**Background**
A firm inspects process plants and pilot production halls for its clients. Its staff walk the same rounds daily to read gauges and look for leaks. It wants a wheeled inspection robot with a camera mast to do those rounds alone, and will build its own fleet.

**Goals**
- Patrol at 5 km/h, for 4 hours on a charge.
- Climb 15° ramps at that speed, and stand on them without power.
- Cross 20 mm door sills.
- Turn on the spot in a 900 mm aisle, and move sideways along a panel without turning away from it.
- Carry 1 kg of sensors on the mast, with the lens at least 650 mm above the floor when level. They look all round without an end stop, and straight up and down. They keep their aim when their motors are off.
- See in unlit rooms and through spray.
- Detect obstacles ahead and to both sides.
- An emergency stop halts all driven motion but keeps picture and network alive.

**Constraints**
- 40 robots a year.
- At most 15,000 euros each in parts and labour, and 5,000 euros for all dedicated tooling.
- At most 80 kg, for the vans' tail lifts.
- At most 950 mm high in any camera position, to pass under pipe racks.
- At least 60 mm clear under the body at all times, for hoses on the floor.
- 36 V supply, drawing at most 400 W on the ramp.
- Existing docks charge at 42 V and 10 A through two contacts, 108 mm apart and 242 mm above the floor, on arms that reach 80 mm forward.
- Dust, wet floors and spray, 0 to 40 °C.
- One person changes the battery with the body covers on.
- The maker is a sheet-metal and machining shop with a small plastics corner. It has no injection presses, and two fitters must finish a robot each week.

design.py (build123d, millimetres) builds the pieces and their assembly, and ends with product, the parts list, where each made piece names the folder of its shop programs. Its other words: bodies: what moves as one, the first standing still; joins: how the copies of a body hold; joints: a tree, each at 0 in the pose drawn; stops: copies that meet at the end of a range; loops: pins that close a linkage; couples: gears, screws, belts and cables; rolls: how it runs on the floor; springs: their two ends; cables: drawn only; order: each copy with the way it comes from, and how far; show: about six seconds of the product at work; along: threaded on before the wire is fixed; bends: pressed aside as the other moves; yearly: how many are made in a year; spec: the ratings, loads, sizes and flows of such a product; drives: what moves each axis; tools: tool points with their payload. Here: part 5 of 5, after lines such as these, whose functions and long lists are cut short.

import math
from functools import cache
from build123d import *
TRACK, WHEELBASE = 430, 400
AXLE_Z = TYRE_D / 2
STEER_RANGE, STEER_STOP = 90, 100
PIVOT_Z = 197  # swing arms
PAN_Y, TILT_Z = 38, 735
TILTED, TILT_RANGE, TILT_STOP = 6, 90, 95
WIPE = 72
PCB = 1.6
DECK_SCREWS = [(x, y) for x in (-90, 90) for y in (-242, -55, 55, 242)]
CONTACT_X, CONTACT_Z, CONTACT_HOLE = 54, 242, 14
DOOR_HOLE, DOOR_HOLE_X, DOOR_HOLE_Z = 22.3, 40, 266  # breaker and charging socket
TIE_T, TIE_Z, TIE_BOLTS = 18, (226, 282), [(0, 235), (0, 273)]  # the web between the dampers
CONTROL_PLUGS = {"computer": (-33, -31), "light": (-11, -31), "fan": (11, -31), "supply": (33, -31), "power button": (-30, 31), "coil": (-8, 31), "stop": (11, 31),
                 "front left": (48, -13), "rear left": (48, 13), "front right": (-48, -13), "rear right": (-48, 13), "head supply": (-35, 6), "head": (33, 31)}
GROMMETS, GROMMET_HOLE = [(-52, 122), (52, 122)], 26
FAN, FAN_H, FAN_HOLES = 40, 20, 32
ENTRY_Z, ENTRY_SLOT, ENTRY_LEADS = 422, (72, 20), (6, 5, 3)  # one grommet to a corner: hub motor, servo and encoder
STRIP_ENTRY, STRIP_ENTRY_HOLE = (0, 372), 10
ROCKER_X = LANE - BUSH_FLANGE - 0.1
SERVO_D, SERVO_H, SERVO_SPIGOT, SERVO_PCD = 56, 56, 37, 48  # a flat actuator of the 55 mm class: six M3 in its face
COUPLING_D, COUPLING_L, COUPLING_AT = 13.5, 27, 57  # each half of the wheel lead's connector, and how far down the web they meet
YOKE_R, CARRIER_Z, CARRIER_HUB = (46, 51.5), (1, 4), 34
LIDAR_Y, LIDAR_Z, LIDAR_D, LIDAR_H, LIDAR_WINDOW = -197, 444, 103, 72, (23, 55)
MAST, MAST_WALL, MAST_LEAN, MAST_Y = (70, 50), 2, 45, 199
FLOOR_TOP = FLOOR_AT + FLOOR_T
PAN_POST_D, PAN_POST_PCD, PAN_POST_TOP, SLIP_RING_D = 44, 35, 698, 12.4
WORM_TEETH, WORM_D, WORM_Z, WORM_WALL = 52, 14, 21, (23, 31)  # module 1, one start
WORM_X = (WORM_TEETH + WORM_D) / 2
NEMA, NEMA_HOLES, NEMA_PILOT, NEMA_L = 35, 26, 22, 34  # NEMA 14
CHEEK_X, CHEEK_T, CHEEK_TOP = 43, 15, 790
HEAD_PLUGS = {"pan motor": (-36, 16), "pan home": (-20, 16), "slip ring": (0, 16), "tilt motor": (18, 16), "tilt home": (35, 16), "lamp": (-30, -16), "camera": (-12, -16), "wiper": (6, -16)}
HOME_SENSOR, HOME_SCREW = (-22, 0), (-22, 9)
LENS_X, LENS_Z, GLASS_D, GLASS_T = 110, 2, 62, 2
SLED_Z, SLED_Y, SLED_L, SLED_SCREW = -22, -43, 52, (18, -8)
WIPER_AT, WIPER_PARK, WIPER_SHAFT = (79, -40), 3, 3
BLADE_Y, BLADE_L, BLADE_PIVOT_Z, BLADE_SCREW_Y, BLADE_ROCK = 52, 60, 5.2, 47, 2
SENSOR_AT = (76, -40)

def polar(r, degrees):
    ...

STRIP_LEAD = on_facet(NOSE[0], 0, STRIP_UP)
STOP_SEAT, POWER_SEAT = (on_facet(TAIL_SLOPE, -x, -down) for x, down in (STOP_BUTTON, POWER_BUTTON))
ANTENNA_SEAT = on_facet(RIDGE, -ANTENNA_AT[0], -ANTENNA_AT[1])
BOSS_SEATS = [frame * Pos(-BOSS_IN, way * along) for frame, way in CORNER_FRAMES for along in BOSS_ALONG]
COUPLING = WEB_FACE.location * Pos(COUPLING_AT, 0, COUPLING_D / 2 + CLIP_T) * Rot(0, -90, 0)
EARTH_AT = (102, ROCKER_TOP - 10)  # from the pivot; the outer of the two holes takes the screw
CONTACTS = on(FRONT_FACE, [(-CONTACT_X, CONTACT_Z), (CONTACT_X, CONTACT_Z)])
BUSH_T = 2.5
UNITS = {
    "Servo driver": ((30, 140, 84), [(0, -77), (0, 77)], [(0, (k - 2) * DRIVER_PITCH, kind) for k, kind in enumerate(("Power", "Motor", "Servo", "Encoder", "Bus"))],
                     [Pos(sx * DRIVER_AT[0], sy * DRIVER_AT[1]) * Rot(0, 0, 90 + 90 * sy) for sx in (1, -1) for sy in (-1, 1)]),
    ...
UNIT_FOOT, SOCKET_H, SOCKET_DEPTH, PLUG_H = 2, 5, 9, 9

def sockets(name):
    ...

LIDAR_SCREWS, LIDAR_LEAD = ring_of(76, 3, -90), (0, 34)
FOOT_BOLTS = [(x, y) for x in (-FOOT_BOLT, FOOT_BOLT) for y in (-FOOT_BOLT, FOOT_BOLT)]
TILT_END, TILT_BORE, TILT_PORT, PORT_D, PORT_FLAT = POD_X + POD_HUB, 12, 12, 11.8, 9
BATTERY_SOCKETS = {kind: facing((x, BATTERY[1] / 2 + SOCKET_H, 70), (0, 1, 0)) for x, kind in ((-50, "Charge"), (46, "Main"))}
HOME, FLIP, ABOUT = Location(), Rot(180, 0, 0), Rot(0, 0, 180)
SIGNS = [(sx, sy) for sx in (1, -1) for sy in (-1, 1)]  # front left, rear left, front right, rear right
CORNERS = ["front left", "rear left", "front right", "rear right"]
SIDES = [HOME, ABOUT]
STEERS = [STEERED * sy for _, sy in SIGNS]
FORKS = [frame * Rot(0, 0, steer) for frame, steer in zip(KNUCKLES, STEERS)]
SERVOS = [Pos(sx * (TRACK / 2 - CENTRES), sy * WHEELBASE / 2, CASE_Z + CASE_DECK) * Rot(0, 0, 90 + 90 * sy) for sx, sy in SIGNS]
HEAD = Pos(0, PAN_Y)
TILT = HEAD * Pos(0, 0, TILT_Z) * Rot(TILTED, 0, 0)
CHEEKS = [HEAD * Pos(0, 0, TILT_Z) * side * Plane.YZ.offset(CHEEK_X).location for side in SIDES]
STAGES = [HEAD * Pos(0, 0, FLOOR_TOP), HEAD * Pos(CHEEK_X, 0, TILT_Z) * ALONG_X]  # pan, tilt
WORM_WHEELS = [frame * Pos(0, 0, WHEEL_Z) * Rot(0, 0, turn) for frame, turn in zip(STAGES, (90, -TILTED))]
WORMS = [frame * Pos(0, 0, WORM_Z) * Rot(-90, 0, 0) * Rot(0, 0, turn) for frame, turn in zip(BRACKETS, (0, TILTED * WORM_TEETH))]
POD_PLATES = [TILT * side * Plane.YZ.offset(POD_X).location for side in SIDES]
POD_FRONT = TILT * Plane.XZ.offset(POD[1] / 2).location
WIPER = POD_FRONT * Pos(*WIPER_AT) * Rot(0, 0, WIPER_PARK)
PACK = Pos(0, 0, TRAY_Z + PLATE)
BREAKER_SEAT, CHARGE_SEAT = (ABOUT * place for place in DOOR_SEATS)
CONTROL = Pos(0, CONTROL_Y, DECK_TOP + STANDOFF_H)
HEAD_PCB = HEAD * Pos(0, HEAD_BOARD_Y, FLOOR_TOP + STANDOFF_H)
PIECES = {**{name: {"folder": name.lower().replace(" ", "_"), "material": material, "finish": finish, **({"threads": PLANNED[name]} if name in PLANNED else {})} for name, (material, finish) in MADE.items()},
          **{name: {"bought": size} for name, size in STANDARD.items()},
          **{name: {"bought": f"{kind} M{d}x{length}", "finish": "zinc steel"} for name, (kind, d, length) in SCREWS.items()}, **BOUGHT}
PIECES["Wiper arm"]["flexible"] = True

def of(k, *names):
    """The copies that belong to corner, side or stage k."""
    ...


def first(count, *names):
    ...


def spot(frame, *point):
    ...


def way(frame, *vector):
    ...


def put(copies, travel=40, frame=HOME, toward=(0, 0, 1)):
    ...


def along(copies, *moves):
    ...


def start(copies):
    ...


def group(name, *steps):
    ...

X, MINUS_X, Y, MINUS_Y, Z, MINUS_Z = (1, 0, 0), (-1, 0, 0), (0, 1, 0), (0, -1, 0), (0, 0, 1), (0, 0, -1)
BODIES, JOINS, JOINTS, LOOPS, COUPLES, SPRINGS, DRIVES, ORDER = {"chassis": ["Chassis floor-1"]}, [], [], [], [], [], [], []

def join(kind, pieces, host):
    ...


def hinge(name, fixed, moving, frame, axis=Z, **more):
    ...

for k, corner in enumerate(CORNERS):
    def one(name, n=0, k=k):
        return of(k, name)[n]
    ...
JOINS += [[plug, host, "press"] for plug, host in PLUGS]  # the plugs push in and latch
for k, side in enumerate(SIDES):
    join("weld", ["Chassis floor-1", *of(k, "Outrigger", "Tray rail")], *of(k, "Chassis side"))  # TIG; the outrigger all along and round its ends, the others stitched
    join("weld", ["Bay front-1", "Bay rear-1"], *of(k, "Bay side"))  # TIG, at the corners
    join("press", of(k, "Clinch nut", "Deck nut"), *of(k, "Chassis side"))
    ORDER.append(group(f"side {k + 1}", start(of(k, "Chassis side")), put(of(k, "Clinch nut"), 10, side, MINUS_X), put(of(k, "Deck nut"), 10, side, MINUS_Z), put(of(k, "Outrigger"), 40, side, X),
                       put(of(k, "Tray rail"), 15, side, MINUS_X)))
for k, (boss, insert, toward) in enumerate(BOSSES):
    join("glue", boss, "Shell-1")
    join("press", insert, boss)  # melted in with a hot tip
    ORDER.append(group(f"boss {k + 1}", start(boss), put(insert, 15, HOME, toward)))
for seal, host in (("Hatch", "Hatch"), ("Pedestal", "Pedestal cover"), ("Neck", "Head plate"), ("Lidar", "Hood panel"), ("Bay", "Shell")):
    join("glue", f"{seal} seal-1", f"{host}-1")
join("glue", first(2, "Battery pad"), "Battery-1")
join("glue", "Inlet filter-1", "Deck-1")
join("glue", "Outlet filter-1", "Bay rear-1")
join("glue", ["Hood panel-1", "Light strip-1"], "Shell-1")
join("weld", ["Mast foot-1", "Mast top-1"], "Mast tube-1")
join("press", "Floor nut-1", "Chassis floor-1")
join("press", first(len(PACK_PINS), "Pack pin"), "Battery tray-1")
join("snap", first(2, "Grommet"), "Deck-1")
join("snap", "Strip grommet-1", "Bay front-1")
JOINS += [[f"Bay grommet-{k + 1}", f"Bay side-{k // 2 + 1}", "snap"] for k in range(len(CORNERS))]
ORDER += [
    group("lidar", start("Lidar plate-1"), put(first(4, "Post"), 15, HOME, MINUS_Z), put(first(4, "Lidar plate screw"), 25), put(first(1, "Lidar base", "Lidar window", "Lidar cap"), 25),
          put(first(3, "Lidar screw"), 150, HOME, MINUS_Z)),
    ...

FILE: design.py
# ---- Head
BODIES["head"] = (first(1, "Pan hub", "Head floor", "Bearing spacer", "Slip ring rotor", "Head board") + first(4, "Pan hub screw", "Head standoff", "Head board screw", "Body screw", "Crown screw", "Cheek foot screw", "Keeper screw")
                  + first(2, "Pan bearing outer", "Body cover", "Home sensor", "Sensor screw", "Worm bracket", "Pan bracket screw", "Tilt bracket screw", "Worm bearing outer", "Bearing keeper", "Stepper case", "Tilt cheek",
                          "Tilt bearing outer", "Tilt seal", "Boss seal", "Tilt stop") + first(8, "Stepper screw"))
BODIES["pods"] = (first(1, "Tilt shaft", "Tilt pin", "Port bush", "Camera", "Lamp", "Camera pod", "Lamp pod", "Camera window", "Lamp window", "Light sensor", "Wiper motor", "Wiper seal") + of(1, "Worm wheel", "Wheel set screw", "Home magnet")
                  + [copy for k in (0, 1) for copy in of(k, "Tilt bearing inner", "Pod plate", "Pod set screw", "Sled", "Sled screw", "Module screw", "Pod screw")])
BODIES["wiper"] = first(1, "Wiper shaft", "Wiper hub", "Wiper set screw", "Wiper arm", "Arm screw", "Blade screw", "Wiper clip")
BODIES["blade"] = first(1, "Wiper carrier", "Wiper blade")
hinge("pan", "chassis", "head", STAGES[0])
hinge("tilt", "head", "pods", TILT, MINUS_X, range=[TILTED - TILT_RANGE, TILTED + TILT_RANGE])
hinge("wiper", "pods", "wiper", WIPER, range=[-WIPE, 0])
hinge("blade", "wiper", "blade", WIPER * Pos(0, BLADE_Y, BLADE_PIVOT_Z), X, range=[-BLADE_ROCK, BLADE_ROCK], holds_by="load")
DRIVES.append({"joint": "wiper", "by": first(1, "Wiper motor", "Wiper shaft"), "rated": 0.1, "peak": 0.2, "speed": 180})
for k, (stage, speed) in enumerate((("pan", 60), ("tilt", 40))):
    BODIES[f"{stage} worm"] = of(k, "Worm", "Worm set screw", "Worm nut", "Worm bearing inner", "Stepper shaft")
    hinge(f"{stage} worm", "head", f"{stage} worm", WORMS[k])
    COUPLES.append({"follows": f"{stage} worm", "drive": stage, "ratio": (WORM_TEETH, -WORM_TEETH)[k], "between": of(k, "Worm", "Worm wheel"), "unit": True})
    DRIVES.append({"joint": stage, "by": of(k, "Stepper case", "Stepper shaft"), "rated": 2.5, "peak": 3, "speed": speed})
    join("glue", of(k, "Home magnet"), *of(k, "Worm wheel"))
    join("press", of(k, "Tilt bearing outer", "Tilt seal"), *of(k, "Tilt cheek"))
    join("press", of(k, "Tilt stop"), "Tilt cheek-2")
    join("press", of(k, "Pan bearing outer"), "Pan hub-1")
    S = WORMS[k]
    ORDER += [
        group(f"{stage} wheel", start(of(k, "Worm wheel")), put(of(k, "Home magnet"), 20, STAGES[k], MINUS_Z)),
        group(f"{stage} worm", start(of(k, "Worm bracket")), put(of(k, "Worm"), 75, S), put(of(k, "Worm bearing inner", "Worm bearing outer"), 20, S, MINUS_Z),
              put(of(k, "Worm nut", "Bearing keeper"), 15, S, MINUS_Z), put(of(k, "Keeper screw"), 15, S, MINUS_Z), put(of(k, "Stepper case", "Stepper shaft"), 25, S), put(of(k, "Stepper screw"), 18, S, MINUS_Z), put(of(k, "Worm set screw"), 25, S, X)),
        group(f"cheek {k + 1}", start(of(k, "Tilt cheek")), put(of(k, "Tilt bearing inner", "Tilt bearing outer"), 15, CHEEKS[k], MINUS_Z), put(of(k, "Tilt seal", "Boss seal"), 15, CHEEKS[k]),
              *[put(first(2, "Tilt stop"), 15, CHEEKS[k], MINUS_Z)][:k]),
        group(f"pod frame {k + 1}", start(of(k, "Pod plate")), put(of(k, "Sled"), 20, POD_PLATES[k]), put(of(k, "Sled screw"), 70, POD_PLATES[k]), put(("Camera-1", "Lamp-1")[k], 80, TILT),
              put(of(k, "Module screw"), 12, TILT, MINUS_Z)),
    ]
join("press", "Pan seal-1", "Pan base-1")
join("glue", "Port bush-1", "Tilt shaft-1")
join("glue", "Slip ring case-1", "Pan post-1")
join("glue", ["Camera window-1", "Wiper motor-1"], "Camera pod-1")
join("glue", ["Lamp window-1", "Light sensor-1"], "Lamp pod-1")
join("press", "Tilt pin-1", "Tilt shaft-1")
ORDER += [
    group("wiper", start("Wiper hub-1"), put("Wiper arm-1", 10, WIPER), put("Arm screw-1", 15, WIPER), put(first(1, "Wiper clip", "Wiper carrier", "Wiper blade"), 10, WIPER, MINUS_Z),
          put("Blade screw-1", 10, WIPER)),
    group("camera pod", start("Camera pod-1"), put("Camera window-1", 10, POD_FRONT), along(first(1, "Wiper motor", "Wiper shaft"), way(TILT, 0, 26, 0), way(TILT, -40, 0, 0)),
          put("Wiper seal-1", 15, POD_FRONT), put("@wiper", 15, POD_FRONT), put("Wiper set screw-1", 15, WIPER, MINUS_Y)),
    group("lamp pod", start("Lamp pod-1"), put(["Lamp window-1", "Light sensor-1"], 15, POD_FRONT)),
    group("tilt frame", start("@cheek 1"), put("Home sensor-2", 20, STAGES[1]), put("Sensor screw-2", 25, STAGES[1]), put("Tilt shaft-1", 50, STAGES[1]), put("@tilt wheel", 130, STAGES[1]),
          put("Wheel set screw-2", 30, WORM_WHEELS[1], X), put("Port bush-1", 15, TILT, MINUS_Y), put("Tilt pin-1", 15, TILT, MINUS_Z),
          put("@tilt worm", 45, STAGES[1], X), put(first(2, "Tilt bracket screw"), 45, HOME, X), put("@cheek 2", 45, HOME, MINUS_X)),
    group("pan frame", start("Pan hub-1"), put(of(0, "Pan bearing inner", "Pan bearing outer"), 50), put(["Bearing spacer-1", "Post spacer-1"], 45), put(of(1, "Pan bearing inner", "Pan bearing outer"), 15),
          put("Head floor-1", 15), put(first(4, "Pan hub screw"), 20), put(["Wheel spacer-1", "Home sensor-1"], 20), put("Sensor screw-1", 25), put("@pan wheel", 25), put("@pan worm", 55, HOME, X),
          put(first(2, "Pan bracket screw"), 55, HOME, MINUS_Z), put(first(4, "Head standoff"), 50), put("Head board-1", 50), put(first(4, "Head board screw"), 50)),
    group("pan base", start("Pan base-1"), put("Pan seal-1", 15)),
    group("head", start("Pan post-1"), put(first(1, "Slip ring case", "Slip ring rotor"), 30), put("@pan frame", 100), put("Pan nut-1", 30), put("Wheel set screw-1", 90, WORM_WHEELS[0], X),
          put("@tilt frame", 60), put(first(4, "Cheek foot screw"), 70, HOME, MINUS_Z),
          put("Body cover-1", 100, HOME, MINUS_Y), put("Body cover-2", 100, HOME, Y), put(first(4, "Body screw"), 15, HOME, MINUS_Z), put(first(4, "Crown screw"), 25),
          *[step for k, name in enumerate(("camera pod", "lamp pod")) for step in (
              put(f"@pod frame {k + 1}", 25, POD_PLATES[k]), put(of(k, "Pod set screw"), 60, TILT), put(f"@{name}", 100, POD_PLATES[k]), put(of(k, "Pod screw")[:2], 15, TILT),
              put(of(k, "Pod screw")[2:], 15, TILT, MINUS_Z))],
          put("@pan base", 70, HOME, MINUS_Z), put("Head foot-1", 15, HOME, MINUS_Z), put(first(4, "Pan post screw", "Base screw"), 20, HOME, MINUS_Z)),
    group("tower", start("Mast tube-1"), put("Mast foot-1", 15, HOME, MINUS_Z), put("Mast top-1", 15), put("@pedestal", 230, HOME, (0, *polar(1, 90 + MAST_LEAN))), put(first(4, "Mast sleeve"), 30),
          put("@head plate", 15), put(first(4, "Head plate screw"), 20), put("@head", 20), put(first(4, "Foot bolt"), 25, HOME, MINUS_Z),
          *[along(of(n, "Foot nut"), (0, 0, 15), (2 * x, 0, 0)) for n, (x, _) in enumerate(FOOT_BOLTS)]),
    start("Chassis floor-1"), put("Floor nut-1", 10, HOME, MINUS_Z),
]
for k, (side, lanes) in enumerate(zip(SIDES, ((0, 1), (3, 2)))):
    ORDER += [put(f"@side {k + 1}", 20, side, X), put(of(k, "Pivot shaft"), 15, side, X), put(f"@{CORNERS[lanes[0]]}", 200, side, X), put(of(k, "Short sleeve")[0], 25),
              put(of(k, "Long sleeve"), 70, side, X), put(f"@{CORNERS[lanes[1]]}", 200, side, X), put([of(k, "Short sleeve")[1], *of(k, "Tie web")], 80, side, X), put(of(k, "Tie plate"), 20, side, X),
              put(of(k, "Pivot screw", "Tie bolt", "Damper bolt"), 100, side, X), put(of(k, "Pivot nut", "Tie nut", "Damper nut"), 25, side, MINUS_X)]
ORDER += [
    put("@deck", 130), put(first(len(DECK_SCREWS), "Deck screw"), 220), put("@pack", 530, HOME, Y), put(["Tray stop-1", *first(2, "Tray screw")], 15, HOME, MINUS_Z),
    put("@front plate", 40, HOME, MINUS_Y), put("@door", 55, HOME, Y), put([f"End screw-{n}" for n in (3, 4, 5, 6)], 15, HOME, X), put([f"End screw-{n}" for n in (1, 2, 7, 8)], 15, HOME, MINUS_X),
    put("@shell", 230), put(first(len(BOSS_SEATS), "Shell screw"), 20, HOME, MINUS_Z),
    *[step for k, (corner, F) in enumerate(zip(CORNERS, FORKS)) for step in (
        put(of(k, "Wheel plug"), 15, F * COUPLING, MINUS_Z), put(f"@{corner} hub motor", 120, F, X), put(of(k, "Axle cap"), 60, F, MINUS_Y), put(of(k, "Clamp bolt"), 60, F, MINUS_Y))],
    *[put(of(k, name), 30, side, X) for name in ("Skirt", "Skirt screw") for k, side in enumerate(SIDES)],
    put("@hatch", 70), put(first(4, "Hatch screw"), 70), put("@tower", 70), put(first(4, "Mast washer"), 20), put(first(4, "Mast screw"), 50),
]

# ---- Electrics
# 36 V, 40 A: battery -> breaker -> fuse block (2 x 4 mm2). The contactor switches the block's drive bus, which feeds four two-axis drivers (15 A fuses, 2 x 1.5 mm2).
#   Each driver runs its hub motor (0.8 N m/A: 7.5 A rated, 23 A peak) and its steering servo, reads the wheel's encoder (14400 counts a turn) and the steering's, and opens the wheel's brake.
#   Phases, brake, Hall sensors and encoder share one lead (3 x 1 + 9 x 0.14 mm2), which parts at a connector in the fork. Above its clip, 360 mm of torsion cable take the steering's 90 degrees.
# Stop button, three contacts: the contactor's coil, the drivers' enable line, and the 24 V of the head's motors. Computer, lidar and camera stay on.
# 12 V, 10 A: converter -> computer, router, lidar and control board (fan, light strip, contactor coil, CAN to drivers and computer). The lidar's Ethernet goes to the router.
#   The power button switches both converters by their remote inputs; the control board holds them on until the computer has shut down. The breaker isolates the battery.
#   Each of the control board's five CAN plugs has a TVS array beside it.
# 24 V, 3 A: converter -> control board -> mast -> slip ring -> head board, on two lines: one through the stop button for the pan and tilt steppers and the wiper,
#   one for the controller, the home sensors, and the 12 V of camera and lamp with its light sensor. Ethernet runs beside them; both leads unplug under the hatch.
#   The wiper's lead has two cores of 0.14 mm2 and a JST XH plug; the lamp's has a JST PH, so that they can't be swapped. The wiper has no sensor: it runs for a set time from one peg to the other.
# Charging, 42 V, 10 A: front contacts or rear socket -> fused diode module, which leaves the contacts dead -> the battery's charge port.
# An earth lead bridges each swing arm's bushes, so that the tyres' charge passes no encoder.
# The cables are tied to the posts; the ties are left out
CABLES = []


def cable(d, *corners, finish="black rubber"):
    """Straight runs with round bends. A corner is a point on the chassis, or a body and a point."""
    bodies, at = zip(*[(c[0], Vector(*c[1])) if isinstance(c[0], str) else ("chassis", Vector(*c)) for c in corners])
    ways = [(b - a).normalized() for a, b in zip(at, at[1:])]
    through = [(bodies[0], at[0], ways[0])]
    for body, corner, before, after in zip(bodies[1:], at[1:], ways, ways[1:]):
        half, radius = math.radians(before.get_angle(after)) / 2, 3.3 * d
        lead, bulge = radius * math.tan(half), radius / math.cos(half) - radius
        middle = [(body, corner + (after - before).normalized() * bulge, (before + after).normalized())] if half > 0.4 else []
        through += [(body, corner - before * lead, before), *middle, (body, corner + after * lead, after)] if half > 0.01 else [(body, corner, after)]
    through.append((bodies[-1], at[-1], ways[-1]))
    CABLES.append({"d": d, "finish": finish, "through": [[body, [round(v, 2) for v in point], [round(v, 4) for v in heading]] for body, point, heading in through]})


def plug(name, n, copy=0):
    return spot(sockets(name)[copy * len(UNITS[name][2]) + n], 0, 0, PLUG_H)


def header(name):
    return spot(CONTROL, *CONTROL_PLUGS[name], PCB + HEADER_H)


def rise(point, z):
    return [point, (*point[:2], z)]


def drop(point, z):
    return rise(point, z)[::-1]


def level(z, *plan):
    return [(x, y, z) for x, y in plan]


def loop(d, source, load, z, *plan):
    """Up from one plug, across at a height and down to the other."""
    cable(d, *rise(source, z), *level(z, *plan), *drop(load, z))


def carried(body, frame, *points):
    return [(body, spot(frame, *point)) for point in points]


HEADER_H, LOOP_Z = 7, 408
for k, (corner, (sx, sy)) in enumerate(zip(CORNERS, SIGNS)):
    def here(*points, sx=sx, sy=sy):
        return [(sx * x, sy * y, z) for x, y, z in points]

    arm, fork = f"{corner} arm", f"{corner} fork"
    power, motor, servo, encoder, bus = (plug("Servo driver", n, k) for n in range(5))
    cable(6, *carried(fork, FORKS[k], (-15, -YOKE_R[1] - 0.5, AXLE_Z), (-15, 0.9, AXLE_Z), (-38, 0.9, AXLE_Z), (-54, 0, AXLE_Z), (-85, 0, AXLE_Z), (-85, 0, 153)),
          *carried(fork, FORKS[k] * COUPLING, (0, 0, -COUPLING_L - 3), (0, 0, -COUPLING_L)))
    cable(6, *carried(fork, FORKS[k] * COUPLING, (0, 0, COUPLING_L), (0, 0, COUPLING_L + 3)), *carried(fork, FORKS[k], (-58.6, 0, 256), (-38, 0, 273), (0, 0, 273)),
          *carried(arm, HOME, *here((TRACK / 2, WHEELBASE / 2, LOOP_Z))), *here((172, 240, LOOP_Z + 4), (142, abs(motor[1]), ENTRY_Z)), *drop(motor, ENTRY_Z))
    cable(5, *carried(arm, SERVOS[k], (0, SERVO_D / 2 + 4, 43), (0, 102, 43)), *here((156, 96, 412), (140, abs(servo[1]), ENTRY_Z)), *drop(servo, ENTRY_Z))
    cable(3, *carried(arm, HOME, *here((TRACK / 2 - 13, WHEELBASE / 2 - 18, 372), (178, 150, 372))), *here((172, 72, 386), (132, 80, 410), (132, abs(encoder[1]), ENTRY_Z)), *drop(encoder, ENTRY_Z))
    loop(6, plug("Fuse block", {(1, -1): 6, (1, 1): 7, (-1, -1): 1, (-1, 1): 0}[sx, sy]), power, 424, *[(sx * 66, -165)][:sy < 0])
    loop(3, header(corner), bus, 414)
    stud, bolt_z = (TRACK / 2 + ROCKER_X + 1.3, EARTH_AT[0]), TIE_BOLTS[1][1]
    cable(2, *carried(arm, HOME, *here((*stud, PIVOT_Z + EARTH_AT[1] - 5), (*stud, 264))), *here((256, 78, 246), (256, 36, 246), (256, 5, bolt_z - 5)))
pack_charge, pack_power = (spot(PACK * place, 0, 0, PLUG_H) for place in BATTERY_SOCKETS.values())
(right, through_y), (left, _) = GROMMETS
cable(8, pack_power, (pack_power[0], 212, pack_power[2]), (40, 212, 256), spot(BREAKER_SEAT, 0, -10, -44), finish="red rubber")
cable(8, spot(BREAKER_SEAT, 0, 4, -44), (left, through_y, 270), *level(385, (left, through_y), (28, 155)), *drop(plug("Fuse block", 4), 385), finish="red rubber")
loop(8, plug("Fuse block", 3), plug("Contactor", 1), 401)
loop(5, plug("Fuse block", 5), plug("Converter 12 V", 0), 394, (70, 250), (70, 62))
loop(5, plug("Fuse block", 2), plug("Converter 24 V", 0), 394, (-70, 250), (-70, 62))
for n, place in enumerate(CONTACTS):
    stud, dy, run = spot(place, 0, 0, BUSH_T - 18), 4.4 * n - 2.2, CONTACT_Z + 16 - 6 * n
    x, y, z = plug("Charge diode", 0)
    cable(4, stud, (stud[0], -230, CONTACT_Z), (right + 5, 60 + 20 * n, run), *[(right + 5, through_y + dy, z) for z in (run, 354)], *drop((x, y + dy, z), 354))
cable(5, spot(CHARGE_SEAT, 0, 0, -26), (-DOOR_HOLE_X, 240, DOOR_HOLE_Z), *[(right - 2, through_y + 5, z) for z in (DOOR_HOLE_Z, 364)], *drop(plug("Charge diode", 1), 364))
cable(5, *rise(plug("Charge diode", 2), 376), *[(right - 3, through_y - 3, z) for z in (376, 248)], (pack_charge[0], 204, 248), (pack_charge[0], 204, pack_charge[2]), pack_charge)
loop(4, plug("Converter 12 V", 1), plug("Computer", 3), 392)
loop(4, plug("Converter 12 V", 2), header("supply"), 388)
loop(4, plug("Converter 12 V", 3), plug("Router", 3), 398, (72, -68), (72, -228))
loop(4, plug("Converter 24 V", 1), header("head supply"), 392)
loop(3, plug("Computer", 2), header("computer"), 384)
loop(4, plug("Computer", 0), plug("Router", 0), 386, (-50, -232))
loop(3, header("coil"), plug("Contactor", 0), 388)
loop(6, (-2.5, LIDAR_Y + LIDAR_LEAD[1], LIDAR_Z - 10), plug("Router", 1), 400)
loop(4, (3, LIDAR_Y + LIDAR_LEAD[1], LIDAR_Z - 10), plug("Converter 12 V", 4), 404)
cable(3, spot(ANTENNA_SEAT, 0, 0, -12), spot(ANTENNA_SEAT, 0, 0, -24), (80, 150, 440), (56, 100, 438), (56, -120, 438), (56, -170, 408), (56, -240, 408), *drop(plug("Router", 2), 408))
cable(2, (FAN / 2, LIDAR_Y, 312), (46, LIDAR_Y, 312), (46, LIDAR_Y, 378), *drop(header("fan"), 378))
cable(3, spot(STRIP_LEAD, 0, 0, 0), spot(STRIP_LEAD, 0, 0, -25), *level(STRIP_ENTRY[1], (0, -288), (-42, -280)), (-42, -150, 376), *drop(header("light"), 376))
cable(5, spot(STOP_SEAT, 0, 0, -40), spot(STOP_SEAT, 0, 0, -52), (11, 232, 384), *drop(header("stop"), 384))
cable(3, spot(POWER_SEAT, 0, 0, -30), spot(POWER_SEAT, 0, 0, -40), (-30, 240, 410), *drop(header("power button"), 410))
for x, source, via in ((2.2, header("head"), (2.2, 130)), (-2.2, plug("Computer", 1), (-2.2, 100))):
    cable(4, *rise(source, 416), *level(416, via, (x, 192)), (x, 192, 447), (x, PAN_Y, 586), (x, PAN_Y, PAN_POST_TOP - 22))


def head_cable(d, name, z, *corners):
    """From a part of the head to its header on the head board."""
    cable(d, *corners, *[("head", point) for point in drop(spot(HEAD_PCB, *HEAD_PLUGS[name], PCB + HEADER_H), z)])


head_cable(3, "slip ring", 714, *carried("head", HEAD, (0, 0, PAN_POST_TOP + 4), (0, 0, 714)))
head_cable(3, "pan motor", 716, *carried("head", HEAD, (WORM_X, 58, FLOOR_TOP + WORM_Z + NEMA / 2), (WORM_X, 58, 716), (-20, 58, 716), (-20, -32, 716)))
head_cable(3, "tilt motor", 768, *carried("head", HEAD, (CHEEK_X - WORM_Z - NEMA / 2, 58, 768), (-8, 58, 768), (-8, -34, 768)))
head_cable(2, "pan home", 698, *carried("head", HEAD, (HOME_SENSOR[0], -4, 674), (HOME_SENSOR[0], -28, 674), (HOME_SENSOR[0], -28, 698)))
head_cable(2, "tilt home", 713, *carried("head", HEAD, (35, -4, 713)))
port, back, BIGHT_Z = -TILT_PORT, SLED_Y + SLED_L / 2, 784  # the pods' leads rise in a bight, which gives the tilt its slack
head_cable(3, "camera", BIGHT_Z, *carried("pods", TILT, (LENS_X, back, 1.6), (LENS_X, 0, 1.6), (port + 2, 0, 1.6), (port + 2, -26, 1.6)), *carried("head", HEAD, (-15, -22, BIGHT_Z)))
head_cable(3, "lamp", BIGHT_Z, *carried("pods", TILT, (-LENS_X, back, 0), (-LENS_X, 0, 0), (port - 2, 0, 0), (port - 2, -26, 0)), *carried("head", HEAD, (-26, -22, BIGHT_Z)))
head_cable(3, "wiper", BIGHT_Z, *carried("pods", TILT, (WIPER_AT[0], -47.5, WIPER_AT[1]), (WIPER_AT[0], -30, WIPER_AT[1]), (96, 0, WIPER_AT[1]), (96, 0, -1.6), (port + 2, 0, -1.6), (port + 2, -32, -1.6)),
           *carried("head", HEAD, (0, -46, BIGHT_Z)))
cable(2, *carried("pods", TILT, (-SENSOR_AT[0], -78, SENSOR_AT[1]), (-SENSOR_AT[0], -45, SENSOR_AT[1]), (-120, -5, SENSOR_AT[1]), (-120, -5, -10), (-120, back, -10)))


def all_corners(joint, values):
    return {f"{corner} {joint}": value for corner, value in zip(CORNERS, values)}


product = {
    "name": "Four-wheel-steered inspection robot",
    "yearly": 40,
    "pieces": PIECES,
    "bodies": BODIES,
    "joins": JOINS,
    "joints": JOINTS,
    "stops": [{"joint": "wiper", "at": end, "between": ["Wiper hub-1", "Camera pod-1"]} for end in (-WIPE, 0)],
    "bends": [["Wiper blade-1", pressed] for pressed in ("Camera pod-1", "Camera window-1")] + [of(k, "Bump stop", "Damper body") for k in range(len(CORNERS))],
    "loops": LOOPS,
    "couples": COUPLES,
    "springs": SPRINGS,
    "drives": DRIVES,
    "tools": [{"on": "Camera pod-1", "at": spot(POD_FRONT, LENS_X, LENS_Z, 0), "payload_kg": 1}],
    "rolls": {"along": [0, -1, 0], "wheels": [[f"{corner} wheel", *of(k, "Tyre")] for k, corner in enumerate(CORNERS)]},
    "cables": CABLES,
    "order": ORDER,
    "show": [
        {"move": {**all_corners("steering", [-steer for steer in STEERS])}, "seconds": 0.4},
        {"move": {"roll": 500, "pan": -50}, "seconds": 1.6},
        {"move": {"pan": 70, "tilt": 60}, "seconds": 1.4},
        {"light": True, "move": {"wiper": -WIPE}, "seconds": 0.5},
        {"move": {"wiper": 0, "pan": 180, "tilt": -35, **all_corners("steering", [sx * sy * 43 - steer for (sx, sy), steer in zip(SIGNS, STEERS)])}, "seconds": 1.4},
        {"move": {"pan": 360, "tilt": 0, **all_corners("steering", [STEER_RANGE - steer for steer in STEERS])}, "seconds": 1.6},
    ],
    "spec": {"grams": 65000, "volts": 36, "watts": 400, "run_hours": 4},
}
